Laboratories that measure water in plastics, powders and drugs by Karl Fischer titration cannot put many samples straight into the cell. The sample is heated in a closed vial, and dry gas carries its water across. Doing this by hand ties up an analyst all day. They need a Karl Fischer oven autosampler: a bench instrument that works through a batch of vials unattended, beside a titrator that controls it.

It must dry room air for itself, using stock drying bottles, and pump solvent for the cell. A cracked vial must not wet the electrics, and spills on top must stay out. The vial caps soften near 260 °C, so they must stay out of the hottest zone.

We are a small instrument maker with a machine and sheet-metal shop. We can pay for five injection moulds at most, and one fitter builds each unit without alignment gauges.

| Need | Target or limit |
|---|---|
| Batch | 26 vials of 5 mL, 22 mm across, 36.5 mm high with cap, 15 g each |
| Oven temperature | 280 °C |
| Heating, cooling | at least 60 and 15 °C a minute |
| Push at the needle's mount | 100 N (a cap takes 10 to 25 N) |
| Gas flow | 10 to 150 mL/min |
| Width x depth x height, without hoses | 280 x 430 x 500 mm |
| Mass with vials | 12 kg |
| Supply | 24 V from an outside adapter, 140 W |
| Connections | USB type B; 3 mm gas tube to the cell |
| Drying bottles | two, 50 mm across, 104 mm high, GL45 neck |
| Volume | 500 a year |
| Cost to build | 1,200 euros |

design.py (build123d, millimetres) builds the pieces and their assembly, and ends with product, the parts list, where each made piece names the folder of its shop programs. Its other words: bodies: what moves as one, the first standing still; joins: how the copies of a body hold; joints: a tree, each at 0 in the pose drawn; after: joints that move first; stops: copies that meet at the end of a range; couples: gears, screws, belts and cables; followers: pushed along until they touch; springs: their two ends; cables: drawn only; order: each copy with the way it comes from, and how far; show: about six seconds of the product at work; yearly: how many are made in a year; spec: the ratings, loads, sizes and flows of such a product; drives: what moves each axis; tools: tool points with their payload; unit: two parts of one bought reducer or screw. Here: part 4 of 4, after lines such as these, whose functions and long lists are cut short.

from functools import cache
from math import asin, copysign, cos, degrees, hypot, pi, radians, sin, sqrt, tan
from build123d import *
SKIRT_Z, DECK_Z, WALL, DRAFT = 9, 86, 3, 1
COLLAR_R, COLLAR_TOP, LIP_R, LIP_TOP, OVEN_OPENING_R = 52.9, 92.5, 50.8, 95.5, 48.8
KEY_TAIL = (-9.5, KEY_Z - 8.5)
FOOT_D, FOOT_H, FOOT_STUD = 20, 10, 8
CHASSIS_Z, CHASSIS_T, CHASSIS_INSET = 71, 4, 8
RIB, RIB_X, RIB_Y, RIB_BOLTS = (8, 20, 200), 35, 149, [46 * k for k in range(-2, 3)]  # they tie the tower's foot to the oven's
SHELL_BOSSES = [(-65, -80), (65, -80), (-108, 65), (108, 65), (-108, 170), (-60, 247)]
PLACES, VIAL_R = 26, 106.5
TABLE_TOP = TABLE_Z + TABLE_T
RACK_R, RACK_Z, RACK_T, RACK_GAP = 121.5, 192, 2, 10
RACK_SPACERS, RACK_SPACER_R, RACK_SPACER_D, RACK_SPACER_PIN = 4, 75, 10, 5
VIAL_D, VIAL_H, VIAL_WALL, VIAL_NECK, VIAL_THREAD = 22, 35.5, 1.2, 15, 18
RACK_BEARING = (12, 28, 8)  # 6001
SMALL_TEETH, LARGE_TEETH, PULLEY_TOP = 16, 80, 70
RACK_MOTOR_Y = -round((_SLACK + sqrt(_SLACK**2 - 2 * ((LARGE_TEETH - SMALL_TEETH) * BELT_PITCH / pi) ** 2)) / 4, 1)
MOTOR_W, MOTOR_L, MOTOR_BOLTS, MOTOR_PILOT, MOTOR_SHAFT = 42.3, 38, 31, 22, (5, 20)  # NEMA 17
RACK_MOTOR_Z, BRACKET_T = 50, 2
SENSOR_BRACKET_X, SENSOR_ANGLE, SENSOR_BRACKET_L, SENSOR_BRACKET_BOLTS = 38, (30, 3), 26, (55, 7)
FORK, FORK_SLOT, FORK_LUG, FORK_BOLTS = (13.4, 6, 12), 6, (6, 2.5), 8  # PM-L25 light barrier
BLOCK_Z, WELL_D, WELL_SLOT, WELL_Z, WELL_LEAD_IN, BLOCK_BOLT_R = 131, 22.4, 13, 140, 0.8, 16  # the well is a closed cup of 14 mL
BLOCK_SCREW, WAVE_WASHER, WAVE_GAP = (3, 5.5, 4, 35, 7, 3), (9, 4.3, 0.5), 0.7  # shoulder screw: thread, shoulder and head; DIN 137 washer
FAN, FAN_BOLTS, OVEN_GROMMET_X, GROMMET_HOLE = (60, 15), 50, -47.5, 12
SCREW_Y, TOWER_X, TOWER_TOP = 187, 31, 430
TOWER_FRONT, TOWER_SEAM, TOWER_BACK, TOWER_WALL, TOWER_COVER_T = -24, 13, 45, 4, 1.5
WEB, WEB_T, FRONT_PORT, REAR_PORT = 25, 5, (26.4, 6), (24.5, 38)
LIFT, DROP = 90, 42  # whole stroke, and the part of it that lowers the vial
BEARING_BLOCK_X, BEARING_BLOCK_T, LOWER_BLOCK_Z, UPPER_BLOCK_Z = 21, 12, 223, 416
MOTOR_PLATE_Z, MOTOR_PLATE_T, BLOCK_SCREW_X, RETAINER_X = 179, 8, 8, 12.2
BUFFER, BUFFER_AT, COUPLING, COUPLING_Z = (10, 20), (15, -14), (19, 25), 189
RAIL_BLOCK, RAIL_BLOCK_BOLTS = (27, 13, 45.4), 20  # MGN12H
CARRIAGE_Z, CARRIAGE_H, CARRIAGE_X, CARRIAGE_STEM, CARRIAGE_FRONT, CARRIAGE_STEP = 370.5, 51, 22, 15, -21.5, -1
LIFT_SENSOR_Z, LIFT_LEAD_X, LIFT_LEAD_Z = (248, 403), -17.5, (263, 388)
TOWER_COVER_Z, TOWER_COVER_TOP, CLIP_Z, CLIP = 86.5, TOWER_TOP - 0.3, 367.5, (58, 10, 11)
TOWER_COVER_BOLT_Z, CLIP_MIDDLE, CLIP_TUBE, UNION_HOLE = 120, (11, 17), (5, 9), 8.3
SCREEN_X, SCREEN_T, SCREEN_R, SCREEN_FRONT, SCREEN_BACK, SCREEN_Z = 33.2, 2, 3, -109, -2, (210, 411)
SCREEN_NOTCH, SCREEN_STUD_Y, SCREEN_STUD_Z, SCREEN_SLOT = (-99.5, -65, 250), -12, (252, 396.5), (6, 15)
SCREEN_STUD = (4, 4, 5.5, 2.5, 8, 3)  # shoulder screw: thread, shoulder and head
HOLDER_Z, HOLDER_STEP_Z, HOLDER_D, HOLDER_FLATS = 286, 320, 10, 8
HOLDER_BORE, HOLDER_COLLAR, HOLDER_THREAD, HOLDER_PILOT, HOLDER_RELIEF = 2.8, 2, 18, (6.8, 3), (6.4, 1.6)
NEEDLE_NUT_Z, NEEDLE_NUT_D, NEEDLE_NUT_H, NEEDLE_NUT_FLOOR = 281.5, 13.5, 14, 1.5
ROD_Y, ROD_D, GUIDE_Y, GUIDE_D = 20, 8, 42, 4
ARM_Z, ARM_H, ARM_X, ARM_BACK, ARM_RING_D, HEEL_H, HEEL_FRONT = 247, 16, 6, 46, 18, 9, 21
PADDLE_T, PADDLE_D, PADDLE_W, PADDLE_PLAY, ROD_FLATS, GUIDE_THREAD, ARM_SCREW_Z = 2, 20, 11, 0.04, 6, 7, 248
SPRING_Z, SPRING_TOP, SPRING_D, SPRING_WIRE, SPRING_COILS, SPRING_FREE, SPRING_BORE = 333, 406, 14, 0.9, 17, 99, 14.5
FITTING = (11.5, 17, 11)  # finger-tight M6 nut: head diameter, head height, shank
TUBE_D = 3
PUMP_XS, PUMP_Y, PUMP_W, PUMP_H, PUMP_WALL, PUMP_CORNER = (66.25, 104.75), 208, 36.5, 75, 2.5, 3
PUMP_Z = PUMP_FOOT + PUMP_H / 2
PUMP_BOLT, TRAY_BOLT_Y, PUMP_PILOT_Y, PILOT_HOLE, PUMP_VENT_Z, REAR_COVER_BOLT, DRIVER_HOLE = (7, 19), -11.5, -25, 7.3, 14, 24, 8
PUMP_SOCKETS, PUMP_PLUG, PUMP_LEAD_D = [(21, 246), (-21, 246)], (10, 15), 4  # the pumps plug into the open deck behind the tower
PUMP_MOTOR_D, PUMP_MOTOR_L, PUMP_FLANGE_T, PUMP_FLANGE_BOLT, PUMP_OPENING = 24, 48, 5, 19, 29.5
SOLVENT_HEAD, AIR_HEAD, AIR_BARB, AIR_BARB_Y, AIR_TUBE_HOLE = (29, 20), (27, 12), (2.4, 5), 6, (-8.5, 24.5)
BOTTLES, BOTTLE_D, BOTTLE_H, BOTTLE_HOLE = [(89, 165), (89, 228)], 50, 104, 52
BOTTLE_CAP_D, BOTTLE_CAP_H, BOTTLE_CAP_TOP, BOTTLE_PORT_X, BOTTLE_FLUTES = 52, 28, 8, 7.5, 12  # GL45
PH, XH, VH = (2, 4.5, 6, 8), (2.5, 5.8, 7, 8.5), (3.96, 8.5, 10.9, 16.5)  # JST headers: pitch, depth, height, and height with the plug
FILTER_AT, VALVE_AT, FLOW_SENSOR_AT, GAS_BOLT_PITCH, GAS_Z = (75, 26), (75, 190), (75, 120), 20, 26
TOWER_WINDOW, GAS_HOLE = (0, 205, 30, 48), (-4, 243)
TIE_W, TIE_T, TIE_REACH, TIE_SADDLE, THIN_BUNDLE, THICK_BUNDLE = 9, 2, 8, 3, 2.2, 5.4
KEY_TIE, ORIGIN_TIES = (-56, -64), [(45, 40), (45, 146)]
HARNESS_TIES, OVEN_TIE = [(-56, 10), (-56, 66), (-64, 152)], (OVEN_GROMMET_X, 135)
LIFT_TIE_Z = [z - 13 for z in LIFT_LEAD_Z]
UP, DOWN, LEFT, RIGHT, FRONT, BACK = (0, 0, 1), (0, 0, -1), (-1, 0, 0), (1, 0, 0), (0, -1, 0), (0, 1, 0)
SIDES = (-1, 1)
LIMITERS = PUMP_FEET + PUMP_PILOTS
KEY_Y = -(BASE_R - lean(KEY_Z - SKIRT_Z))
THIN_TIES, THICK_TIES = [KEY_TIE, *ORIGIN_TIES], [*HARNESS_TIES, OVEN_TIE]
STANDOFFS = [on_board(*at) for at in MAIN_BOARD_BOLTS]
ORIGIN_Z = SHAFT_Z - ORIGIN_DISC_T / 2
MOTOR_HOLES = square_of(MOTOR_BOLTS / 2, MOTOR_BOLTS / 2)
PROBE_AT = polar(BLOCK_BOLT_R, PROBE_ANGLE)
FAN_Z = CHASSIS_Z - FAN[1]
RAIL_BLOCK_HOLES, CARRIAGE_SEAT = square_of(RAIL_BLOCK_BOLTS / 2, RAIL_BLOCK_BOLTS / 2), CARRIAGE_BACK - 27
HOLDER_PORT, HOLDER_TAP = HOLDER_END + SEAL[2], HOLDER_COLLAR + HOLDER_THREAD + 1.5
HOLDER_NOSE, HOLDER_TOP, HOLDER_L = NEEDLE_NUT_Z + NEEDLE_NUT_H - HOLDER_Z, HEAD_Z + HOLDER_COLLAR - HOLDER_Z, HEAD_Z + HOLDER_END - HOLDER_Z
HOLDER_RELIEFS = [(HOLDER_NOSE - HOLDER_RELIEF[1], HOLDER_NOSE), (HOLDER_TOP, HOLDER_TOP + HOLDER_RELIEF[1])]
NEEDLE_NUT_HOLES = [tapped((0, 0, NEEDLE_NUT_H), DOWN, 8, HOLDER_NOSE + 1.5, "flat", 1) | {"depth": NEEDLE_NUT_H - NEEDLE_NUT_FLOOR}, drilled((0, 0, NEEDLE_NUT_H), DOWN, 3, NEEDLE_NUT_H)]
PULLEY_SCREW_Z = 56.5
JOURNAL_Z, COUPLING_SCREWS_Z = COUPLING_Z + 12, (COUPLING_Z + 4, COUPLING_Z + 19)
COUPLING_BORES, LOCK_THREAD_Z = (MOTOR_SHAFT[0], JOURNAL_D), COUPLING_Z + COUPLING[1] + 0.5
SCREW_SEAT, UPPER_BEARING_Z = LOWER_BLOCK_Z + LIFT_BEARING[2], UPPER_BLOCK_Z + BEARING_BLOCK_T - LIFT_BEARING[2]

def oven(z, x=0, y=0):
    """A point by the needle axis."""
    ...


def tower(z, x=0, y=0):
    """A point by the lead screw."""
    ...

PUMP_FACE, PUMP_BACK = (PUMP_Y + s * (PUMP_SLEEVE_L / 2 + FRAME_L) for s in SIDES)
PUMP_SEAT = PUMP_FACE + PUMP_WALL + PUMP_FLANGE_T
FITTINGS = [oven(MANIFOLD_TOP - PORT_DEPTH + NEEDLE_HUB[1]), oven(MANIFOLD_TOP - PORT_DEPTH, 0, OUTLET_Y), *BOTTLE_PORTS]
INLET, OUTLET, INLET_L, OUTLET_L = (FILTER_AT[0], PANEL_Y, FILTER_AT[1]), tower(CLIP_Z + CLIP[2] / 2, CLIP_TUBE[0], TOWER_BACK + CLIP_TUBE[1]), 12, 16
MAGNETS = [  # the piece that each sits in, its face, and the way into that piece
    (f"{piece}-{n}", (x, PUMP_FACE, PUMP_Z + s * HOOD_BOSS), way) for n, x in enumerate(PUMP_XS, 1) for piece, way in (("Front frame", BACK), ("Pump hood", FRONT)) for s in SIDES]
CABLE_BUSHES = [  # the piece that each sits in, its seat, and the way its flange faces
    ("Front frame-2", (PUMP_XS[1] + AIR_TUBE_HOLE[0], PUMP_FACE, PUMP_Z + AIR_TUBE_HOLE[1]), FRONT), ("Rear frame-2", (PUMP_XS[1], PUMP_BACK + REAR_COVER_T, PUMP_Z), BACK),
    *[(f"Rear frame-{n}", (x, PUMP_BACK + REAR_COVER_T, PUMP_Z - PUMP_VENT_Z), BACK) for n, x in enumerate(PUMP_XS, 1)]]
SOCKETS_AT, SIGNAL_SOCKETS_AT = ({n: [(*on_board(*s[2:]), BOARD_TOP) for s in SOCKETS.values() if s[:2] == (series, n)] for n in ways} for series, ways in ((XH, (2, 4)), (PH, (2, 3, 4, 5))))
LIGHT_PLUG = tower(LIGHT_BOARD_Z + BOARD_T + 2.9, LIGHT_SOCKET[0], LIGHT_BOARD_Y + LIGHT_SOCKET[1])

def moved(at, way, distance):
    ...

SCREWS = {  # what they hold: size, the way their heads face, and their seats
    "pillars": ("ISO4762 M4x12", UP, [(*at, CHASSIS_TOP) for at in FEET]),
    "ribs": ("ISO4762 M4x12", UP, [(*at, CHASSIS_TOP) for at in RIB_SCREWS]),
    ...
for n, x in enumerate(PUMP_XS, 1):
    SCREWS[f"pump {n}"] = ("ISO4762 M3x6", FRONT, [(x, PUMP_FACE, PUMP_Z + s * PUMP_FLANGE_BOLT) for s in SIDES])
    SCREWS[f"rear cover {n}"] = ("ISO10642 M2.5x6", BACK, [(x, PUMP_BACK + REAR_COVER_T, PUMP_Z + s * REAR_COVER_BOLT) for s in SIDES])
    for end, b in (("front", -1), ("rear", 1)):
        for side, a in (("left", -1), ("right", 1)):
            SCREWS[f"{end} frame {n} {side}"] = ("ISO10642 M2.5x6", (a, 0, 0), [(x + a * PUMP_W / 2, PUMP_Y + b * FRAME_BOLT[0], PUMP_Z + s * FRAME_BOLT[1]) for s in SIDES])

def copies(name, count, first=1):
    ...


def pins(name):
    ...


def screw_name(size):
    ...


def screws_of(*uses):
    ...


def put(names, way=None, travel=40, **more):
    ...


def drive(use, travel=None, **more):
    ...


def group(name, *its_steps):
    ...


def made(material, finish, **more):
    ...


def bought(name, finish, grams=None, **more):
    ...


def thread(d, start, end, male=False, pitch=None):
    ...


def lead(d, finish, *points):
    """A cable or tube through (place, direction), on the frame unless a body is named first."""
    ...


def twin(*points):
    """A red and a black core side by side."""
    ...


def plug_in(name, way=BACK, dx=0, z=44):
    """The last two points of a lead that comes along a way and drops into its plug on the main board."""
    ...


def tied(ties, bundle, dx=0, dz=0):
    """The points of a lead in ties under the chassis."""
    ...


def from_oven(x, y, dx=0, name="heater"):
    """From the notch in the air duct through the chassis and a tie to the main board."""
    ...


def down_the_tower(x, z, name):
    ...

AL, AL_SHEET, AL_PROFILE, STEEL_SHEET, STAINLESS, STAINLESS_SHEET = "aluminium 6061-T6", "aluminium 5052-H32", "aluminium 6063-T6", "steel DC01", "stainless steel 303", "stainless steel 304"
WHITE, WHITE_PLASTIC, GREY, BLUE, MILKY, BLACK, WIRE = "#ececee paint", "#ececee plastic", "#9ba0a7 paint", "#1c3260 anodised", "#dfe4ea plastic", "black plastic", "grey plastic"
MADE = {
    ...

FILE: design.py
    "Needle manifold": made("PPSU", "#d9cdb4 plastic", threads=[thread(8, (0, 0, HOLDER_COLLAR), (0, 0, HOLDER_TAP), pitch=1)]),
    "Needle holder": made("stainless steel 316", "stainless steel",
                          threads=[thread(8, (0, 0, 0), (0, 0, HOLDER_RELIEFS[0][0]), True, 1), thread(8, (0, 0, HOLDER_RELIEFS[1][1]), (0, 0, HOLDER_TOP + HOLDER_THREAD), True, 1)]),
    "Needle nut": made(AL, "#0f4aa0 paint", threads=[thread(8, (0, 0, NEEDLE_NUT_H), (0, 0, NEEDLE_NUT_H - NEEDLE_NUT_HOLES[0]["tap_depth"]), pitch=1)]),
    "Yoke": made(STAINLESS, "stainless steel"), "Elevator rod": made(STAINLESS_SHEET, "stainless steel"),
    "Guide rod": made(STAINLESS, "stainless steel", threads=[thread(4, (0, 0, 0), (0, 0, GUIDE_THREAD), True)]),
    "Arm": made(STAINLESS, "stainless steel", threads=[thread(4, (0, GUIDE_Y, ARM_H), (0, GUIDE_Y, ARM_H - GUIDE_THREAD - 1.2))]),
    "Sleeve": made(STAINLESS, "stainless steel"), "Paddle": made(STAINLESS_SHEET, "stainless steel"), "Stripper spring": made(STAINLESS_SHEET, "stainless steel"),
    "Pump case": made(AL_PROFILE, WHITE), "Pump channel": made(AL_PROFILE, "aluminium"), "Front frame": made(AL, GREY), "Rear frame": made(AL, GREY),
    "Pump hood": made("PC-ABS V0", WHITE_PLASTIC), "Bottle holder": made("mild steel S235", WHITE), "Bottle tray": made("mild steel S235", WHITE),
    "Chassis rib": made(AL, "aluminium"), "Inner spacer": made(AL, "aluminium"), "Rear cover": made(AL_SHEET, WHITE),
    "Air baffle": made(STAINLESS_SHEET, "stainless steel"), "Intake duct": made(AL_SHEET, "aluminium"),
    "Lid insulation": made("felt", "felt")}  # its felt is of mineral fibre

STEPPER, RAIL, LEAD_SCREW = "NEMA 17 stepper motor, 1.8 deg, 0.4 N m, 1.5 A", "MGN12H profile rail 170 with block", "lead screw Tr8x2 with machined ends and POM flange nut"
PUMP_THREADS = [thread(3, (0, s * PUMP_FLANGE_BOLT, 0), (0, s * PUMP_FLANGE_BOLT, PUMP_FLANGE_T)) for s in SIDES]
GAS_THREADS = [thread(3, (0, s * GAS_BOLT_PITCH / 2, 0), (0, s * GAS_BOLT_PITCH / 2, 7)) for s in SIDES]
VIAL = bought("borosilicate vial 5 mL", "clear", 7, material="glass", threads=[thread(VIAL_THREAD, (0, 0, VIAL_H - 8), (0, 0, VIAL_H), True, 3)])
VIAL_CAP = dict(grams=2.5, material="PTFE", threads=[thread(VIAL_THREAD, (0, 0, VIAL_H - 8), (0, 0, VIAL_H), pitch=3)])
BOTTLE_CAP = "GL45 drying-bottle cap with two M6 ports, PTFE gasket and dip tube"
BOUGHT = {
    **{screw_name(size): {"bought": size, "finish": "stainless steel"} for size, _, _ in SCREWS.values()},
    "Insert": {"bought": "INSERT M4x6"}, "Magnet": {"bought": "MAGNET 6x3"}, "Standoff": {"bought": "STANDOFF M3x8"},
    "Inlet nut": {"bought": "ISO4035 M8x1"}, "Outlet nut": {"bought": "ISO4035 M8x1"}, "Lock nut": {"bought": "ISO7040 M6"},
    **{name: {"bought": "ISO2338 3x8"} for name in ("Hub dowel", "Drive pin", "Tower dowel", "Rail stop", "Manifold dowel")},
    **{name: bought("diamond locating pin 3 x 8, head 4 long", "steel", 0.4) for name in ("Tower diamond pin", "Hub diamond pin")},
    "Origin diamond pin": bought("diamond locating pin 2 x 6, head 1.4 long", "steel", 0.14),
    "Origin dowel": {"bought": "ISO2338 2x6"}, "Port plug": {"bought": "ISO2338 2x8", "finish": "stainless steel"},
    "Retaining washer": {"bought": "ISO7089 M3"}, "Spring washer": bought("wide washer 4.3 x 14 x 0.8, NF E 25-514 L", "stainless steel", 0.9, material=STAINLESS_SHEET),
    "Wave washer": {"bought": "DIN137 M4", "finish": "stainless steel"}, "E-clip": {"bought": "DIN6799 3.2"},
    "Rack bearing outer": {"bought": "BEARING 6001"}, "Rack bearing inner": {"bought": "BEARING 6001"},
    "Screw bearing outer": {"bought": "BEARING 626"}, "Screw bearing inner": {"bought": "BEARING 626"},
    "Power key": bought("self-adhesive membrane key with tail, 5 V", "#e2e6ea plastic", 1, material="PET"),
    "Block screw": bought("stainless shoulder screw M3, shoulder 4 x 35", "stainless steel", 4.5, material=STAINLESS_SHEET, threads=[thread(3, (0, 0, 0), (0, 0, -BLOCK_SCREW[1]), True)]),
    "Screen stud": bought("stainless shoulder screw M4, shoulder 5.5 x 2.5", "stainless steel", 2, material=STAINLESS_SHEET, threads=[thread(4, (0, 0, 0), (0, 0, -SCREEN_STUD[1]), True)]),
    "Grommet": bought("slit grommet 9 x 12 x 4", "black rubber", 1, material="rubber"), "Web grommet": bought("slit grommet 9 x 12 x 5", "black rubber", 1, material="rubber"),
    "Foot": bought("rubber foot 20 x 10, bonded to a steel plate with M4 stud", "black rubber", 7, material="rubber", threads=[thread(4, (0, 0, FOOT_H), (0, 0, FOOT_H + FOOT_STUD), True)]),
    "Cable bush": bought("push-in grommet 4 x 6 x 5", "black rubber", 0.1, material="rubber"), "Blanking plug": bought("blanking plug 5, head 11", "#8f969f rubber", 0.2, material="rubber"),
    "Pump socket": bought("push-in panel socket 2-way with leads, 3 A", WHITE_PLASTIC, 1), "Pump plug": bought("keyed 2-way plug moulded on its lead, 3 A", WIRE, 3),
    "Compression sleeve": bought("headed compression limiter M4, 7 x 12", "brass", 2.5, material="brass C360"),
    **{name: bought("screw-on cable tie mount M3 with 2.5 mm tie", WHITE_PLASTIC, 0.5, material="PA6") for name in ("Lead tie", "Harness tie")},
    "Supply socket": bought("power DIN socket PD-30S, 24 V 7.5 A", BLACK, 3), "USB socket": bought("USB type B socket", "zinc steel", 3),
    "Heater socket": bought("JST VH 2-way header, 10 A", WHITE_PLASTIC, 1), "Heater plug": bought("JST VH 2-way plug, 10 A", WHITE_PLASTIC, 1),
    **{f"Socket {n}-way": bought(f"JST XH {n}-way header, 3 A", WHITE_PLASTIC, 0.5) for n in SOCKETS_AT},
    **{f"Plug {n}-way": bought(f"JST XH {n}-way plug, 3 A", WHITE_PLASTIC, 0.5) for n in SOCKETS_AT},
    **{f"Signal socket {n}-way": bought(f"JST PH {n}-way header, 2 A", WHITE_PLASTIC, 0.3) for n in SIGNAL_SOCKETS_AT},
    **{f"Signal plug {n}-way": bought(f"JST PH {n}-way plug, 2 A", WHITE_PLASTIC, 0.3) for n in SIGNAL_SOCKETS_AT},
    "Light socket": bought("JST XH 4-way side-entry header, 3 A", WHITE_PLASTIC, 0.5), "Light plug": bought("JST XH 4-way plug, 3 A", WHITE_PLASTIC, 0.5),
    "Gas inlet": bought("bulkhead tube union M8x1 with 10 um filter", "stainless steel", 8, threads=[thread(8, (0, 0, 0), (0, 0, -INLET_L), True, 1)]),
    "Gas outlet": bought("bulkhead tube union M8x1", "stainless steel", 8, threads=[thread(8, (0, 0, 0), (0, 0, -OUTLET_L), True, 1)]),
    "Gas valve": bought("proportional gas stop valve 24 V 2 W", BLACK, 55, threads=GAS_THREADS),
    "Flow sensor": bought("gas mass flow sensor 0 to 200 mL/min, 5 V", BLACK, 30, threads=GAS_THREADS),
    "Large pulley": bought("GT2 pulley, 80 teeth, bore 12", "aluminium", 55, threads=[thread(4, (0, RACK_BEARING[0] / 2, PULLEY_SCREW_Z - PULLEY_TOP), (0, 12.5, PULLEY_SCREW_Z - PULLEY_TOP))]),
    "Small pulley": bought("GT2 pulley, 16 teeth, bore 5", "aluminium", 4, threads=[thread(3, (0, -MOTOR_SHAFT[0] / 2, PULLEY_SCREW_Z - PULLEY_TOP), (0, -6.5, PULLEY_SCREW_Z - PULLEY_TOP))]),
    "Belt": bought("GT2 toothed belt 220 x 6", "black rubber", 2, material="rubber"),
    "Light barrier": bought("fork light barrier PM-L25, 5 V", BLACK, 3),
    "Stepper stator": bought(STEPPER, "blackened steel", 220, threads=[thread(3, (*at, 0), (*at, -5)) for at in MOTOR_HOLES]), "Stepper rotor": bought(STEPPER, "steel", 60),
    "Vial": VIAL | {"prop": True}, "Sample vial": VIAL,
    "Vial cap": bought("one-piece FEP screw cap", MILKY, prop=True, **VIAL_CAP),
    "Pierced cap": bought("one-piece FEP screw cap", MILKY, **VIAL_CAP),  # drawn with the hole that the needle makes in it
    "Cartridge heater": bought("cartridge heater 6 x 28, 24 V 55 W", "stainless steel", 5), "Oven probe": bought("Pt1000 temperature sensor 3 x 20", "stainless steel", 1),
    "Thermal cut-out": bought("ceramic thermal cut-out 320 C, 10 A, M4 stud", "#e6dfcf paint", 6, material="ceramic", threads=[thread(4, (0, 0, 0), (0, 0, 4), True)]),
    "Insulation": bought("mineral-fibre insulating sleeve 60 x 10", "#e6dfcf paint", 22, material="felt"),  # its felt is of mineral fibre
    "Fan": bought("fan 60 x 15, 24 V 3.6 W", BLACK, 45),
    "Rail": bought(RAIL, "steel", 110), "Rail block": bought(RAIL, "steel", 54, threads=[thread(3, (x, -RAIL_BLOCK[1], z), (x, 4 - RAIL_BLOCK[1], z)) for x, z in RAIL_BLOCK_HOLES]),
    "Coupling": bought("flexible beam coupling 19 x 25, bores 5 and 4", "aluminium", 15,
                       threads=[thread(4, (0, -d / 2, z - COUPLING_Z), (0, -COUPLING[0] / 2, z - COUPLING_Z)) for z, d in zip(COUPLING_SCREWS_Z, COUPLING_BORES)]),
    "Buffer": bought("rubber buffer 10 x 20 with M4 stud", "black rubber", 3, material="rubber", threads=[thread(4, (0, 0, 0), (0, 0, -6), True)]),
    "Lead screw": bought(LEAD_SCREW, "stainless steel", 75, threads=[thread(6, (0, 0, LOCK_THREAD_Z - SCREW_SEAT), (0, 0, LOWER_BLOCK_Z + 1.5 - SCREW_SEAT), True)]),
    "Lead nut": bought(LEAD_SCREW, BLACK, 3, material="acetal (POM)"),
    "Rod bush": bought("flanged polymer plain bearing 8 x 10 x 10", "dark grey plastic", 0.5, material="PA6"),
    "Guide bush": bought("flanged polymer plain bearing 4 x 5.5 x 4", "dark grey plastic", 0.1, material="PA6"),
    "Needle seal": bought("ORING 3x1.5", "black rubber", material="rubber FKM"), "Hub seal": bought("ORING 2x1", "black rubber", material="rubber FKM"),
    "Outer needle": bought("stainless side-hole cannula 2 x 24 with hub", "stainless steel", 0.7), "Inner needle": bought("stainless side-hole cannula 1.2 x 130 with 2 mm shank and hub", "stainless steel", 2.4),
    "Tube nut": bought("finger-tight M6 tube nut with ferrule", MILKY, 2, material="PTFE", threads=[thread(6, (0, 0, 3.5), (0, 0, FITTING[2]), True)]),
    "Solvent pump": bought("peristaltic pump 24 V 5 W", "#d5d7db plastic", 130, threads=PUMP_THREADS), "Air pump": bought("diaphragm air pump 24 V 3 W, 0.5 L/min", "#d5d7db plastic", 90, threads=PUMP_THREADS),
    "Bottle": bought("glass drying bottle 50 x 104 with GL45 neck", "clear", 105, material="glass", threads=[thread(45, (0, 0, 86), (0, 0, BOTTLE_H), True, 4)]),
    "Bottle cap": bought(BOTTLE_CAP, "#8f969f plastic", 26, material="PP",
                         threads=[thread(45, (0, 0, 0), (0, 0, BOTTLE_CAP_H - BOTTLE_CAP_TOP), pitch=4),
                                  *[thread(6, (s * BOTTLE_PORT_X, 0, BOTTLE_CAP_H), (s * BOTTLE_PORT_X, 0, BOTTLE_CAP_H - BOTTLE_CAP_TOP + 1)) for s in SIDES]]),
    "Molecular sieve": bought("molecular sieve 0.3 nm, loose beads (granules)", "#dcc6a8 paint", 80, material="zeolite granules"), "Silica gel": bought("indicating silica gel, loose beads (granules)", "#8e1c38 paint", 85, material="silica gel granules"),
    "Dip tube": bought(BOTTLE_CAP, MILKY, 1, material="PTFE")}

BOARD_SOCKETS = [c for name, kinds in (("Socket", SOCKETS_AT), ("Signal socket", SIGNAL_SOCKETS_AT)) for n, places in kinds.items() for c in copies(f"{name} {n}-way", len(places))] + ["Heater socket-1"]
BOARD_PLUGS = [c.replace("Socket", "Plug").replace("socket", "plug") for c in BOARD_SOCKETS]
NUT_TOP = FITTING[1] + FITTING[2]
PORTS = [moved(at, UP, NUT_TOP) for at in FITTINGS]  # inner needle, outer needle, sieve in and out, silica gel out and in
PUMP_END, INLET_AT, CLIP_Y = PUMP_SEAT + PUMP_MOTOR_L, moved(INLET, BACK, 3), TOWER_BACK + CLIP_TUBE[1]
TAB_Z = BLOCK_Z - 15


def air_pump(y, x=0, z=0):
    """A point by the air pump's axis."""
    return PUMP_XS[1] + x, y, PUMP_Z + z


def pump_lead(x, socket_at, y):
    """Two cores from a motor; in one sheath they run through the rear cover, along the back at y, and down into their plug."""
    z, (u, v), top = PUMP_Z - PUMP_VENT_Z, socket_at, DECK_Z + XH[2] + PUMP_PLUG[1]
    sheath = ((x, PUMP_BACK - 12, z), BACK)
    return [*twin(((x, PUMP_END, PUMP_Z - 8), BACK), sheath),
            lead(PUMP_LEAD_D, WIRE, sheath, ((x, PUMP_BACK + 4, z), BACK), ((x - 18, y, z + 2), (-1, 0, 0.3)), ((u + 12, v + 12, top + 18), (-1, -1, 0)), ((u, v, top), DOWN))]


def pump_steps(n, pump, front_bushes, rear_bushes):
    return [group(f"pump front {n}", put(f"Front frame-{n}"), put([*copies("Magnet", 2, 4 * n - 3), *front_bushes], FRONT, 10), put(pump, BACK, 30), drive(f"pump {n}")),
            group(f"hood {n}", put(f"Pump hood-{n}"), put(copies("Magnet", 2, 4 * n - 1), BACK, 10)),
            group(f"pump module {n}", put(f"Rear frame-{n}"), put([f"Pump channel-{n}", f"Pump channel-{n + 2}"], FRONT, 20), drive(f"rear frame {n} left"), drive(f"rear frame {n} right"),
                  put(f"Pump case-{n}", FRONT, 95), put(f"@pump front {n}", FRONT, 60), drive(f"front frame {n} left"), drive(f"front frame {n} right"),
                  put(f"Rear cover-{n}", BACK, 10), drive(f"rear cover {n}"), put(rear_bushes, BACK, 10), put(f"@hood {n}", FRONT)),
            put(f"@pump module {n}", UP, 30)]


product = {
    "name": "Karl Fischer oven autosampler",
    "yearly": 500,
    "pieces": {**{name: {"folder": name.lower().replace(" ", "_"), **piece} for name, piece in MADE.items()}, **BOUGHT},
    "bodies": {
        "frame": ["Chassis plate-1"],
        "rack": ["Rack shaft-1", *copies("Rack bearing inner", 2), "Inner spacer-1", "Shaft spacer-1", "Large pulley-1", "Origin disc-1", *pins("Origin"), *pins("Hub"), "Rack hub-1", "Drive pin-1",
                 "Lower rack disc-1", "Upper rack disc-1", *copies("Rack spacer", RACK_SPACERS), *copies("Vial", PLACES - 1), *copies("Vial cap", PLACES - 1),
                 *screws_of("origin disc", "large pulley", "hub", "rack")],
        "rack rotor": ["Stepper rotor-1", "Small pulley-1", *screws_of("small pulley")],
        "lift rotor": ["Stepper rotor-2", "Coupling-1", "Lead screw-1", "Lock nut-1", *copies("Screw bearing inner", 2), *screws_of("coupling")],
        "carriage": ["Carriage block-1", "Rail block-1", "Lead nut-1", *copies("Cheek", 2), "Flag-1", "Head-1", *copies("Rod bush", 2), "Guide bush-1", "Needle manifold-1", *copies("Manifold dowel", 2),
                     "Port plug-1", "Head cover-1", *copies("Needle seal", 2), "Hub seal-1", "Needle holder-1", "Needle nut-1", "Outer needle-1", "Inner needle-1", *copies("Tube nut", 2), "Stripper spring-1",
                     *screws_of("lead nut", "carriage", "left cheek", "right cheek", "flag", "head", "manifold", "head cover left", "head cover right")],
        "elevator": ["Elevator rod-1", "Guide rod-1", "Yoke-1", "Arm-1", "Sleeve-1", "Paddle-1", "E-clip-1", "Spring washer-1", *screws_of("yoke", "arm")],
        "sample": ["Sample vial-1", "Pierced cap-1"]},

    "joins": [
        *[[c, "Base shell-1", "press"] for c in copies("Insert", len(SHELL_BOSSES))],  # set hot, so that the plastic flows into their knurls
        *[[c, "Bottom cover-1", "press"] for c in copies("Standoff", len(STANDOFFS))],  # self-clinching
        *[[c, "Main board-1", "solder"] for c in BOARD_SOCKETS + ["Supply socket-1", "USB socket-1"]], ["Light socket-1", "Light board-1", "solder"],
        *[[a, b, "press"] for a, b in zip(BOARD_PLUGS + ["Light plug-1", *copies("Pump plug", 2)], BOARD_SOCKETS + ["Light socket-1", *copies("Pump socket", 2)])],  # each plug latches in its header
        *[[c, "Rack shaft-1", "press"] for c in copies("Rack bearing inner", 2)],
        ["Screw bearing inner-2", "Lead screw-1", "press"],  # a close sliding seat, so that this end floats
        *[[f"Cable bush-{n}", seat[0], "press"] for n, seat in enumerate(CABLE_BUSHES, 1)],
        *[[c, "Base shell-1", "press"] for c in copies("Pump socket", 2)], *[[c, "Bottle holder-1", "press"] for c in copies("Blanking plug", 2)],
        *[[f"Magnet-{n}", seat[0], "glue"] for n, seat in enumerate(MAGNETS, 1)], *[[f"Magnet-{n + 2}", f"Magnet-{n}", "magnet"] for n in (1, 2, 5, 6)],
        *[[c, seat, "press"] for name, seat in (("Hub", "Rack shaft-1"), ("Origin", "Rack shaft-1"), ("Tower", "Chassis plate-1")) for c in pins(name)],
        *[[c, seat, "press"] for name, seat in (("Rail stop", "Tower profile-1"), ("Manifold dowel", "Head-1")) for c in copies(name, 2)],
        ["Paddle-1", "Elevator rod-1", "weld"],  # a plug weld on the rod's tang, dressed flush
        ["Drive pin-1", "Rack hub-1", "press"], ["Lower rack disc-1", "Rack hub-1", "rests"],
        *[[c, "Upper rack disc-1", "weld"] for c in copies("Rack spacer", RACK_SPACERS)],  # plug welds, dressed flush before anodising
        ["Insulation-1", "Air duct-1", "press"], ["Oven lid-1", "Oven housing-1", "weld"],
        ["Hub collar-1", "Table-1", "glue"],  # bonded all round, so that it seals
        ["Power key-1", "Base shell-1", "glue"], ["Light bar-1", "Tower cap-1", "glue"], ["Port plug-1", "Needle manifold-1", "glue"], ["Sleeve-1", "Arm-1", "glue"],
        *[[c, "Head-1", "press"] for c in ("Rod bush-1", "Rod bush-2", "Guide bush-1")], ["Yoke-1", "Elevator rod-1", "clamp"],
        ["Bottle holder-1", "Bottle tray-1", "weld"], *[[c, "Bottle tray-1", "rests"] for c in copies("Bottle", 2)],
        *[[f"Dip tube-{n}", f"Bottle cap-{n}", "press"] for n in (1, 2)]],  # the tube is sold flared into its cap
    "joints": [
        {"name": "rack", "type": "hinge", "on": "frame", "moves": "rack", "at": [0, 0, RACK_Z], "axis": UP},
        {"name": "rack rotor", "type": "hinge", "on": "frame", "moves": "rack rotor", "at": [0, RACK_MOTOR_Y, RACK_MOTOR_Z], "axis": UP},
        {"name": "lift", "type": "slide", "on": "frame", "moves": "carriage", "at": tower(CARRIAGE_Z), "axis": UP, "range": [-LIFT, 0]},
        {"name": "lift rotor", "type": "hinge", "on": "frame", "moves": "lift rotor", "at": tower(MOTOR_PLATE_Z), "axis": UP},
        {"name": "elevator", "type": "slide", "on": "carriage", "moves": "elevator", "at": oven(CARRIAGE_Z, 0, ROD_Y), "axis": UP, "range": [0, LIFT - DROP], "after": {"lift": -LIFT}},
        {"name": "sample", "type": "slide", "on": "rack", "moves": "sample", "at": oven(TABLE_TOP), "axis": UP, "range": [-DROP, 0]}],  # a loose vial on the paddle, led by its pocket and the well
    "stops": [
        {"joint": "lift", "at": 0, "between": ["Carriage block-1", "Buffer-2"]}, {"joint": "lift", "at": -LIFT, "between": ["Carriage block-1", "Buffer-1"]},
        {"joint": "elevator", "at": 0, "between": ["Yoke-1", "Rod bush-1"]}],
    "couples": [
        {"follows": "rack rotor", "drive": "rack", "between": ["Small pulley-1", "Large pulley-1"], "belt": "Belt-1"},
        {"follows": "lift rotor", "drive": "lift", "ratio": -180, "between": ["Lead screw-1", "Lead nut-1"], "unit": True}],
    "followers": [
        {"joint": "elevator", "between": ["Paddle-1", "Heating block-1"], "toward": -1},
        {"joint": "sample", "between": ["Sample vial-1", "Paddle-1", "Table-1"], "toward": -1}],
    "springs": [{"copy": "Stripper spring-1", "from": ["carriage", oven(SPRING_TOP, 0, GUIDE_Y)], "to": ["elevator", oven(SPRING_Z, 0, GUIDE_Y)]}],
    "drives": [
        {"joint": "rack", "by": ["Stepper stator-1", "Stepper rotor-1"], "rated": 0.7, "peak": 1.0, "speed": 40},
        {"joint": "lift", "by": ["Stepper stator-2", "Stepper rotor-2"], "rated": 100, "peak": 160, "speed": 25}],
    "tools": [{"on": "Paddle-1", "at": oven(TABLE_TOP), "payload_kg": 0.015}, {"on": "Lower rack disc-1", "at": [0, 0, RACK_Z], "payload_kg": 0.4}],
    # 24 V from an outside adapter of 9.2 A, which shuts down on a short, by the supply socket and an 8 A fuse in its holder. All loads together draw 5.7 A, 71% of the fuse.
    # A 1 A fuse feeds the fan (0.15 A), the relay's coil and the step-down module.
    # Switched 24 V, behind the relay's contact: heaters 4.6 A; by a 1.5 A fuse the steppers, 0.2 A each; by a 1 A fuse valve and pumps, 0.45 A in all.
    # 5 V, 0.5 A from the step-down module on the main board: controller, key latch, light barriers, flow sensor, probe and lamps.
    # Key, by the lead "key": it toggles a flip-flop that drives the relay, so that it cuts drives, heaters, valve and pumps without the controller. The relay is open at power-up.
    # Rack and lift motor: a stepper driver each, set to 1 A a phase, by the leads "rack motor" and "lift motor". There are no brakes: the lead screw locks itself.
    # Heaters (in series with the cut-out), fan, valve, air pump, solvent pump: a low-side switch each, by the lead of that name; each pump plugs into its socket behind the tower.
    # Light barriers and flow sensor: controller inputs, by the lead of that name.
    # Pt1000 probe: an 18-bit converter, which reads it against a 1 kilohm reference, by the lead "oven probe".
    # 5 V leads end in PH plugs and 24 V leads in XH plugs, so that none fits a socket with other pins. A TVS array guards the USB lines at their socket.
    # The oven's leads are sleeved in glass fibre. Leads that pass belt, origin disc or flag are tied taut.
    # Between its last tie or grommet and the main board each lead is 150 longer than drawn, so that the cover can be laid aside
    "cables": [
        lead(3.5, WIRE, ((0, RACK_MOTOR_Y + MOTOR_W / 2, 17), BACK), ((-14, -24, 18), LEFT), ((-48, -18, 44), (-0.5, 0.3, 0.8)), *tied(HARNESS_TIES, THICK_BUNDLE, 0.85), plug_in("rack motor")[1]),
        lead(2, WIRE, ((SENSOR_BRACKET_X - 1.3, FORK[1] / 2 + FORK_LUG[0], ORIGIN_Z), BACK), ((SENSOR_BRACKET_X - 1.3, 14, ORIGIN_Z), BACK), *tied(ORIGIN_TIES, THIN_BUNDLE),
             ((46, 164, 54), DOWN), ((RIB_X - 5, 156, 45), (-1, -0.3, 0)), ((-RIB_X, 150, 44), LEFT), plug_in("rack origin")[1]),
        lead(1.5, WIRE, ((KEY_TAIL[0], KEY_Y + 0.4, KEY_TAIL[1]), BACK), ((KEY_TAIL[0], KEY_Y + 8, KEY_TAIL[1]), BACK), ((-36, -100, 52), (-1, 0.4, 0.5)),
             *tied([KEY_TIE], THIN_BUNDLE), *tied(HARNESS_TIES, THICK_BUNDLE, -1.85), plug_in("key")[1]),
        lead(1.6, "white plastic", (oven(TAB_Z, 0, -4), DOWN), *from_oven(-2, -1.5, -2)),
        *[lead(1.6, "white plastic", (oven(TAB_Z, s, 4), DOWN), (oven(TAB_Z - 8, s * 8.5, 2.5), (s, -0.2, 0)), (oven(TAB_Z, s * BLOCK_BOLT_R, 1), UP), (oven(BLOCK_Z, s * BLOCK_BOLT_R, 1), UP)) for s in SIDES],
        lead(1.6, "white plastic", (oven(BLOCK_Z, BLOCK_BOLT_R, -1), DOWN), (oven(108, BLOCK_BOLT_R, -1), DOWN), (oven(90, 0, 1), (-1, 0, -0.1)), *from_oven(-1.5, 2, 2)),
        lead(1.6, "white plastic", (oven(BLOCK_Z, -BLOCK_BOLT_R, -1), DOWN), (oven(102, -BLOCK_BOLT_R, -1), DOWN), *from_oven(1.5, 1.5, 2)),
        lead(1.6, "white plastic", (oven(BLOCK_Z, *PROBE_AT), DOWN), (oven(110, *PROBE_AT), DOWN), *from_oven(2, -2, 0, "oven probe")),
        *twin((oven(FAN_Z + 6, -20, FAN[0] / 2), BACK), plug_in("fan")[1]),
        lead(3.5, WIRE, (tower(MOTOR_PLATE_Z - MOTOR_L, 0, 17), DOWN), (tower(CHASSIS_Z - 4, 0, 17), DOWN), *plug_in("lift motor")),
        *[lead(2, WIRE, (tower(z - s * FORK[1] / 2, LIFT_LEAD_X - 2.5, WEB - 3), (0, 0, -s)), (tower(hole + s * 4, LIFT_LEAD_X, WEB - 3), (0, 0, -s)), (tower(hole, LIFT_LEAD_X, WEB + 3), BACK),
               *[(tower(tie - u * TIE_W / 2, LIFT_LEAD_X, WEB + WEB_T + TIE_SADDLE + THIN_BUNDLE / 2), DOWN) for u in SIDES], *down_the_tower(x, tie - 30, name))
          for s, z, hole, tie, x, name in zip(SIDES, LIFT_SENSOR_Z, LIFT_LEAD_Z, LIFT_TIE_Z, (-16, -10), ("lift bottom", "lift top"))],
        lead(3.5, WIRE, (moved(LIGHT_PLUG, BACK, 8.5), BACK), (moved(LIGHT_PLUG, BACK, 21), BACK), *down_the_tower(0, TOWER_TOP - 4, "light")),
        *twin(((VALVE_AT[0] - 9, VALVE_AT[1], 44), LEFT), *plug_in("valve", FRONT)),
        lead(3.5, WIRE, ((FLOW_SENSOR_AT[0] - 11, FLOW_SENSOR_AT[1], 30), LEFT), ((48, 134, 34), (-0.5, 1, 0.2)), ((14, 147, 40), (-1, 0.2, 0)), plug_in("flow sensor")[1]),
        *[part for way in zip(PUMP_XS, PUMP_SOCKETS, (273, 278)) for part in pump_lead(*way)],
        *[core for (x, y), name in zip(PUMP_SOCKETS, ("solvent pump", "air pump")) for core in twin(
            ((x, y, DECK_Z - WALL), DOWN), ((x, y, CHASSIS_Z - 3), DOWN), ((x, y - 16, 56), (0, -1, -0.2)), ((x * 0.8, 198, 50), (0.3, -1, -0.2)), *plug_in(name, FRONT, z=40))],
        # Gas: air pump (it draws by the lower barb), silica gel, sieve, inlet filter, valve, flow sensor, inner needle; then outer needle to the union for the transfer tube.
        lead(TUBE_D, MILKY, (air_pump(PUMP_SEAT - AIR_HEAD[1] - AIR_BARB[1], 0, AIR_BARB_Y), FRONT), (air_pump(PUMP_SEAT - AIR_HEAD[1] - AIR_BARB[1], *AIR_TUBE_HOLE), BACK),
             (air_pump(PUMP_SEAT + 5, *AIR_TUBE_HOLE), BACK), (air_pump(PUMP_END, 0, 17), (0, 1, -0.3)), (air_pump(PUMP_BACK - 8), BACK),
             (air_pump(PUMP_BACK + 4), BACK), ((99, 273, 140), (-0.4, 0, 1)), ((94, 270, 205), (0.2, 0.1, 1)),
             ((110, 277, 277), UP), ((104, 254, 319), (-0.3, -1, 0)), (PORTS[5], (0, -0.15, -1))),
        lead(TUBE_D, MILKY, (PORTS[4], UP), ((PORTS[4][0], 194, 358), FRONT), (PORTS[2], DOWN)),
        lead(TUBE_D, MILKY, (PORTS[3], (0, 0.2, 1)), ((101, 229, 340), (0.1, 1, 0)), ((113, 279, 277), DOWN), ((98, 269, 205), (-0.3, -0.1, -1)), ((80, 266, 115), (-0.1, 0, -1)),
             ((INLET_AT[0], 281, 44), DOWN), (INLET_AT, FRONT)),
        lead(TUBE_D, MILKY, (moved(INLET, FRONT, INLET_L), FRONT), ((VALVE_AT[0], VALVE_AT[1] + 21, GAS_Z), FRONT)),
        lead(TUBE_D, MILKY, ((VALVE_AT[0], VALVE_AT[1] - 21, GAS_Z), FRONT), ((FLOW_SENSOR_AT[0], FLOW_SENSOR_AT[1] + 26, GAS_Z), FRONT)),
        lead(TUBE_D, MILKY, ((FLOW_SENSOR_AT[0], FLOW_SENSOR_AT[1] - 26, GAS_Z), FRONT), ((89, 78, 32), (1, 0, 0.3)), ((102, 96, 40), BACK), ((95, 215, 44), (-0.2, 1, 0)), ((20, GAS_HOLE[1], 46), LEFT),
             ((*GAS_HOLE, CHASSIS_Z - 2), UP), ((*GAS_HOLE, COLLAR_TOP + 4), UP), (tower(CLIP_Z - 12, -CLIP_TUBE[0], CLIP_Y), UP), (tower(CLIP_Z + 12, -CLIP_TUBE[0], CLIP_Y), UP),
             (tower(447, -CLIP_TUBE[0] / 2, CLIP_Y), (0, -0.1, 1)), ((0, 168, 513), FRONT), ((0, 120, 470), (0, -0.42, -1)), ("carriage", PORTS[0], DOWN)),
        lead(TUBE_D, MILKY, ("carriage", PORTS[1], UP), ((0, 108, 470), (0, 0.45, 1)), ((1, 166, 514), BACK), (tower(447, CLIP_TUBE[0], CLIP_Y), (0, 0.1, -1)), (moved(OUTLET, UP, 3), DOWN)),
        lead(4.2, "#e8d8c8 rubber", ((PUMP_XS[0] - 12, PUMP_SEAT - SOLVENT_HEAD[1], PUMP_Z), (-0.3, -1, 0)), ((PUMP_XS[0], PUMP_FACE - 29.5, PUMP_Z), RIGHT), ((PUMP_XS[0] + 12, PUMP_SEAT - SOLVENT_HEAD[1], PUMP_Z), (-0.3, 1, 0)))],
    "order": [
        put("Chassis plate-1"), put(copies("Grommet", 4), UP, 10), put(pins("Tower"), UP, 10), put(copies("Chassis rib", 2), DOWN), drive("ribs"),
        put(copies("Pillar", 4), DOWN), drive("pillars"), put([*copies("Lead tie", len(THIN_TIES)), *copies("Harness tie", len(THICK_TIES))], DOWN, 10), drive("base ties"),
        group("rack spindle", put("Rack shaft-1"), put(pins("Hub"), UP, 10), put(pins("Origin"), DOWN, 10),  # each bearing is pressed on by its inner ring
              put(["Rack bearing outer-2", "Rack bearing inner-2"], DOWN, 80), put("Inner spacer-1", DOWN, 70), put("Bearing spacer-1", DOWN, 70),
              put(["Rack bearing outer-1", "Rack bearing inner-1"], DOWN), put("Bearing housing-1", DOWN, 80), put("Bearing ring-1", UP, 65), drive("bearing ring")),
        put("@rack spindle", UP, 120), drive("housing", 60), put(copies("Table post", 4), UP, 110), drive("table posts"),
        put("Shaft spacer-1", DOWN), put("Large pulley-1", DOWN), put("Origin disc-1", DOWN), drive("origin disc"), drive("large pulley"),
        group("rack motor", put("Motor bracket-1"), put(["Stepper stator-1", "Stepper rotor-1"], DOWN), drive("rack motor"), put("Small pulley-1", UP), drive("small pulley")),
        put("Belt-1", in_place="wound"), put("@rack motor", DOWN), drive("motor bracket"),
        group("origin sensor", put("Sensor bracket-1"), put("Light barrier-1", LEFT), drive("origin sensor")), put("@origin sensor", RIGHT, 25), drive("sensor bracket"),
        group("oven", put("Heating block-1"), put([*copies("Cartridge heater", 2), "Oven probe-1"], DOWN), put("Thermal cut-out-1", DOWN, 10), put("Heater plate-1", DOWN),
              put(copies("Oven post", 3), DOWN), put(copies("Wave washer", 3), UP, 5), put(copies("Block screw", 3), UP, 45)),
        put("@oven", UP), drive("oven posts"), put("Air duct-1", UP, 110), put("Fan-1", DOWN), put("Intake duct-1", DOWN), drive("fan", 50),
        group("shell", put("Base shell-1"), put(copies("Insert", len(SHELL_BOSSES)), DOWN, 10), put("Power key-1", FRONT, 10)), put("@shell", UP, 190), drive("shell"),
        put(copies("Compression sleeve", len(LIMITERS)), UP, 15), drive("pump pilots"), put(copies("Pump socket", 2), UP, 15),
        put("Air baffle-1", UP, 90), put("Insulation-1", UP, 90), put("Lid insulation-1", UP, 15),
        group("lift motor", put("Motor plate-1"), put(["Stepper stator-2", "Stepper rotor-2"], DOWN), drive("lift motor")),
        group("lower bearing", put("Bearing block-1"), put(["Screw bearing outer-1", "Screw bearing inner-1"], DOWN, 10), put(copies("Retaining washer", 2), DOWN, 5), drive("lower bearing"), put("Buffer-1", UP, 10)),
        group("upper bearing", put("Bearing block-2"), put(["Screw bearing outer-2", "Screw bearing inner-2"], UP, 10), put(copies("Retaining washer", 2, 3), UP, 5), drive("upper bearing"), put("Buffer-2", DOWN, 10)),
        group("lift screw", put("Carriage block-1"), put("Flag-1", LEFT), drive("flag"), put("Cheek-1", LEFT), drive("left cheek"), put("Cheek-2", RIGHT), drive("right cheek"),
              put(["Lead screw-1", "Lead nut-1"], UP, 200), drive("lead nut"), put("@lower bearing", DOWN), put("Lock nut-1", DOWN, 25), put("@upper bearing", UP, 15),
              put("Coupling-1", DOWN), put("@lift motor", DOWN), drive("coupling")),
        group("tower", put("Tower profile-1"), put(copies("Rail stop", 2), FRONT, 10), put(copies("Web grommet", 2), BACK, 20), put(["Rail-1", "Rail block-1"], FRONT, 55), drive("lower rail"), drive("upper rail", aside={"Rail block-1": [0, 0, -LIFT]}),
              put(["Light barrier-2", "Light barrier-3"], FRONT, 55), drive("lift sensors"), put(copies("Lead tie", 2, len(THIN_TIES) + 1), BACK, 20), drive("tower ties"),
              put("@lift screw", FRONT, 60), drive("motor plate"), drive("lower block"), drive("upper block"), drive("carriage"), put("Track cover-1", UP, 330), drive("track cover"),
              put("Tower cover-1", BACK), drive("tower cover"), put("Tube clip-1", BACK), drive("tube clip"), put("Gas outlet-1", UP, 20), put("Outlet nut-1", DOWN, 10)),
        group("oven housing", put("Oven housing-1"), put("Oven lid-1", UP)), put("@oven housing", UP, 100),
        put("Table-1", UP, 30), drive("table"), drive("oven lid"), put("Hub collar-1", UP, 15),
        group("hub", put("Rack hub-1"), put("Drive pin-1", UP, 10)), put("@hub", UP, 20), drive("hub", 35),
        group("rack", put("Upper rack disc-1"), put(copies("Rack spacer", RACK_SPACERS), DOWN, 10), put("Lower rack disc-1", DOWN), drive("rack")), put("@rack", UP, 25),
        put(copies("Vial", PLACES - 1), UP, 30), put(copies("Vial cap", PLACES - 1), UP, 15),
        group("needle", put("Needle manifold-1"), put("Port plug-1", BACK, 12), put("Needle seal-1", DOWN, 30), put("Needle holder-1", DOWN, 30), put("Needle seal-2", DOWN, 10), put("Outer needle-1", DOWN, 10),
              put("Needle nut-1", DOWN), put("Hub seal-1", UP, 15), put("Inner needle-1", UP, 145), put(copies("Tube nut", 2), UP, 15)),
        group("elevator", put("Elevator rod-1"), put("Paddle-1", DOWN), group("arm", put("Arm-1"), put("Sleeve-1", DOWN, 20)), put("@arm", UP, 200), drive("arm", 25),
              put("Guide rod-1", UP, 15), put("E-clip-1", FRONT, 8), put("Spring washer-1", UP, 100), put("Stripper spring-1", UP, 100)),
        group("sample", put("Sample vial-1"), put("Pierced cap-1", UP, 15)),
        group("head", put("Head-1"), put(["Rod bush-1", "Guide bush-1"], UP, 15), put("Rod bush-2", DOWN, 15), put(copies("Manifold dowel", 2), FRONT, 10), put("@needle", FRONT), drive("manifold"),
              put("Head cover-1", FRONT, 60), drive("head cover left"), drive("head cover right"), put("@elevator", DOWN, 100), put("Yoke-1", UP, 15), drive("yoke"),
              put("@sample", FRONT, 30)),  # in use the rack brings this vial under the sleeve
        group("lift", put("@tower"), put("@head", FRONT), drive("head")), put("@lift", UP, 120), drive("tower"),
        put(copies("Screen stud", 2), LEFT, 10), put(copies("Screen stud", 2, 3), RIGHT, 10), put("Safety screen-1", path=[[0, 0, SCREEN_SLOT[1]], [0, SCREEN_FRONT, 0]]),
        group("tower cap", put("Tower cap-1"), put("Light bar-1", FRONT, 30), group("light board", put("Light board-1"), put("Light socket-1", UP, 10), put("Light plug-1", BACK, 10)),
              put("@light board", DOWN, 20), drive("light board")),
        put("@tower cap", UP), drive("tower cap"),
        *pump_steps(1, "Solvent pump-1", [], ["Cable bush-3"]), *pump_steps(2, "Air pump-1", ["Cable bush-1"], ["Cable bush-2", "Cable bush-4"]), drive("pumps", 100), put(copies("Pump plug", 2), UP, 10),
        group("bottle holder", put("Bottle tray-1"), put("Bottle holder-1", UP), put(copies("Blanking plug", 2), UP, 8)), put("@bottle holder", UP), drive("bottle holder", 65),
        group("main board", put("Main board-1"), put([*BOARD_SOCKETS, "Supply socket-1", "USB socket-1"], UP, 10)),
        group("bottom", put("Bottom cover-1"), put(copies("Standoff", len(STANDOFFS)), DOWN, 12), put("@main board", UP), drive("main board"), put(["Gas valve-1", "Flow sensor-1"], UP),
              drive("gas parts"), put("Gas inlet-1", BACK, 16), put("Inlet nut-1", FRONT, 14), put(BOARD_PLUGS, UP, 10)),
        put("@bottom", DOWN, 50), put(copies("Foot", 4), DOWN, 12),
        put(copies("Bottle", 2), UP, 70), put(["Molecular sieve-1", "Silica gel-1"], in_place="poured"),
        *[step for n in (1, 2) for step in (group(f"bottle cap {n}", put([f"Bottle cap-{n}", f"Dip tube-{n}"]), put(copies("Tube nut", 2, 2 * n + 1), UP, 12)), put(f"@bottle cap {n}", UP, 105))]],
    "show": [
        {"move": {"rack": -360 / PLACES * 7}, "seconds": 1}, {"move": {"rack": 0}, "seconds": 1}, {"move": {"lift": -DROP}, "seconds": 1}, {"move": {"lift": -LIFT}, "seconds": 1},
        {"light": True, "seconds": 0.5}, {"move": {"lift": 0}, "seconds": 1.5}, {"move": {"rack": 360 / PLACES * 13}, "seconds": 1.5}],
    "spec": {"size": [250, 390, 447], "grams": 9300, "volts": 24, "watts": 140, "hot": {"Cartridge heater-1": 280, "Cartridge heater-2": 280},
             "loads": [{"on": "Needle holder-1", "newtons": 100, "way": UP, "at": oven(HOLDER_Z)}],
             "flows": [{"of": "air", "bar": 0.3, "in": moved(PORTS[0], DOWN, 2), "out": moved(PORTS[1], DOWN, 2), "open": {"lift": -LIFT}, "bore": 0.5}]},
}
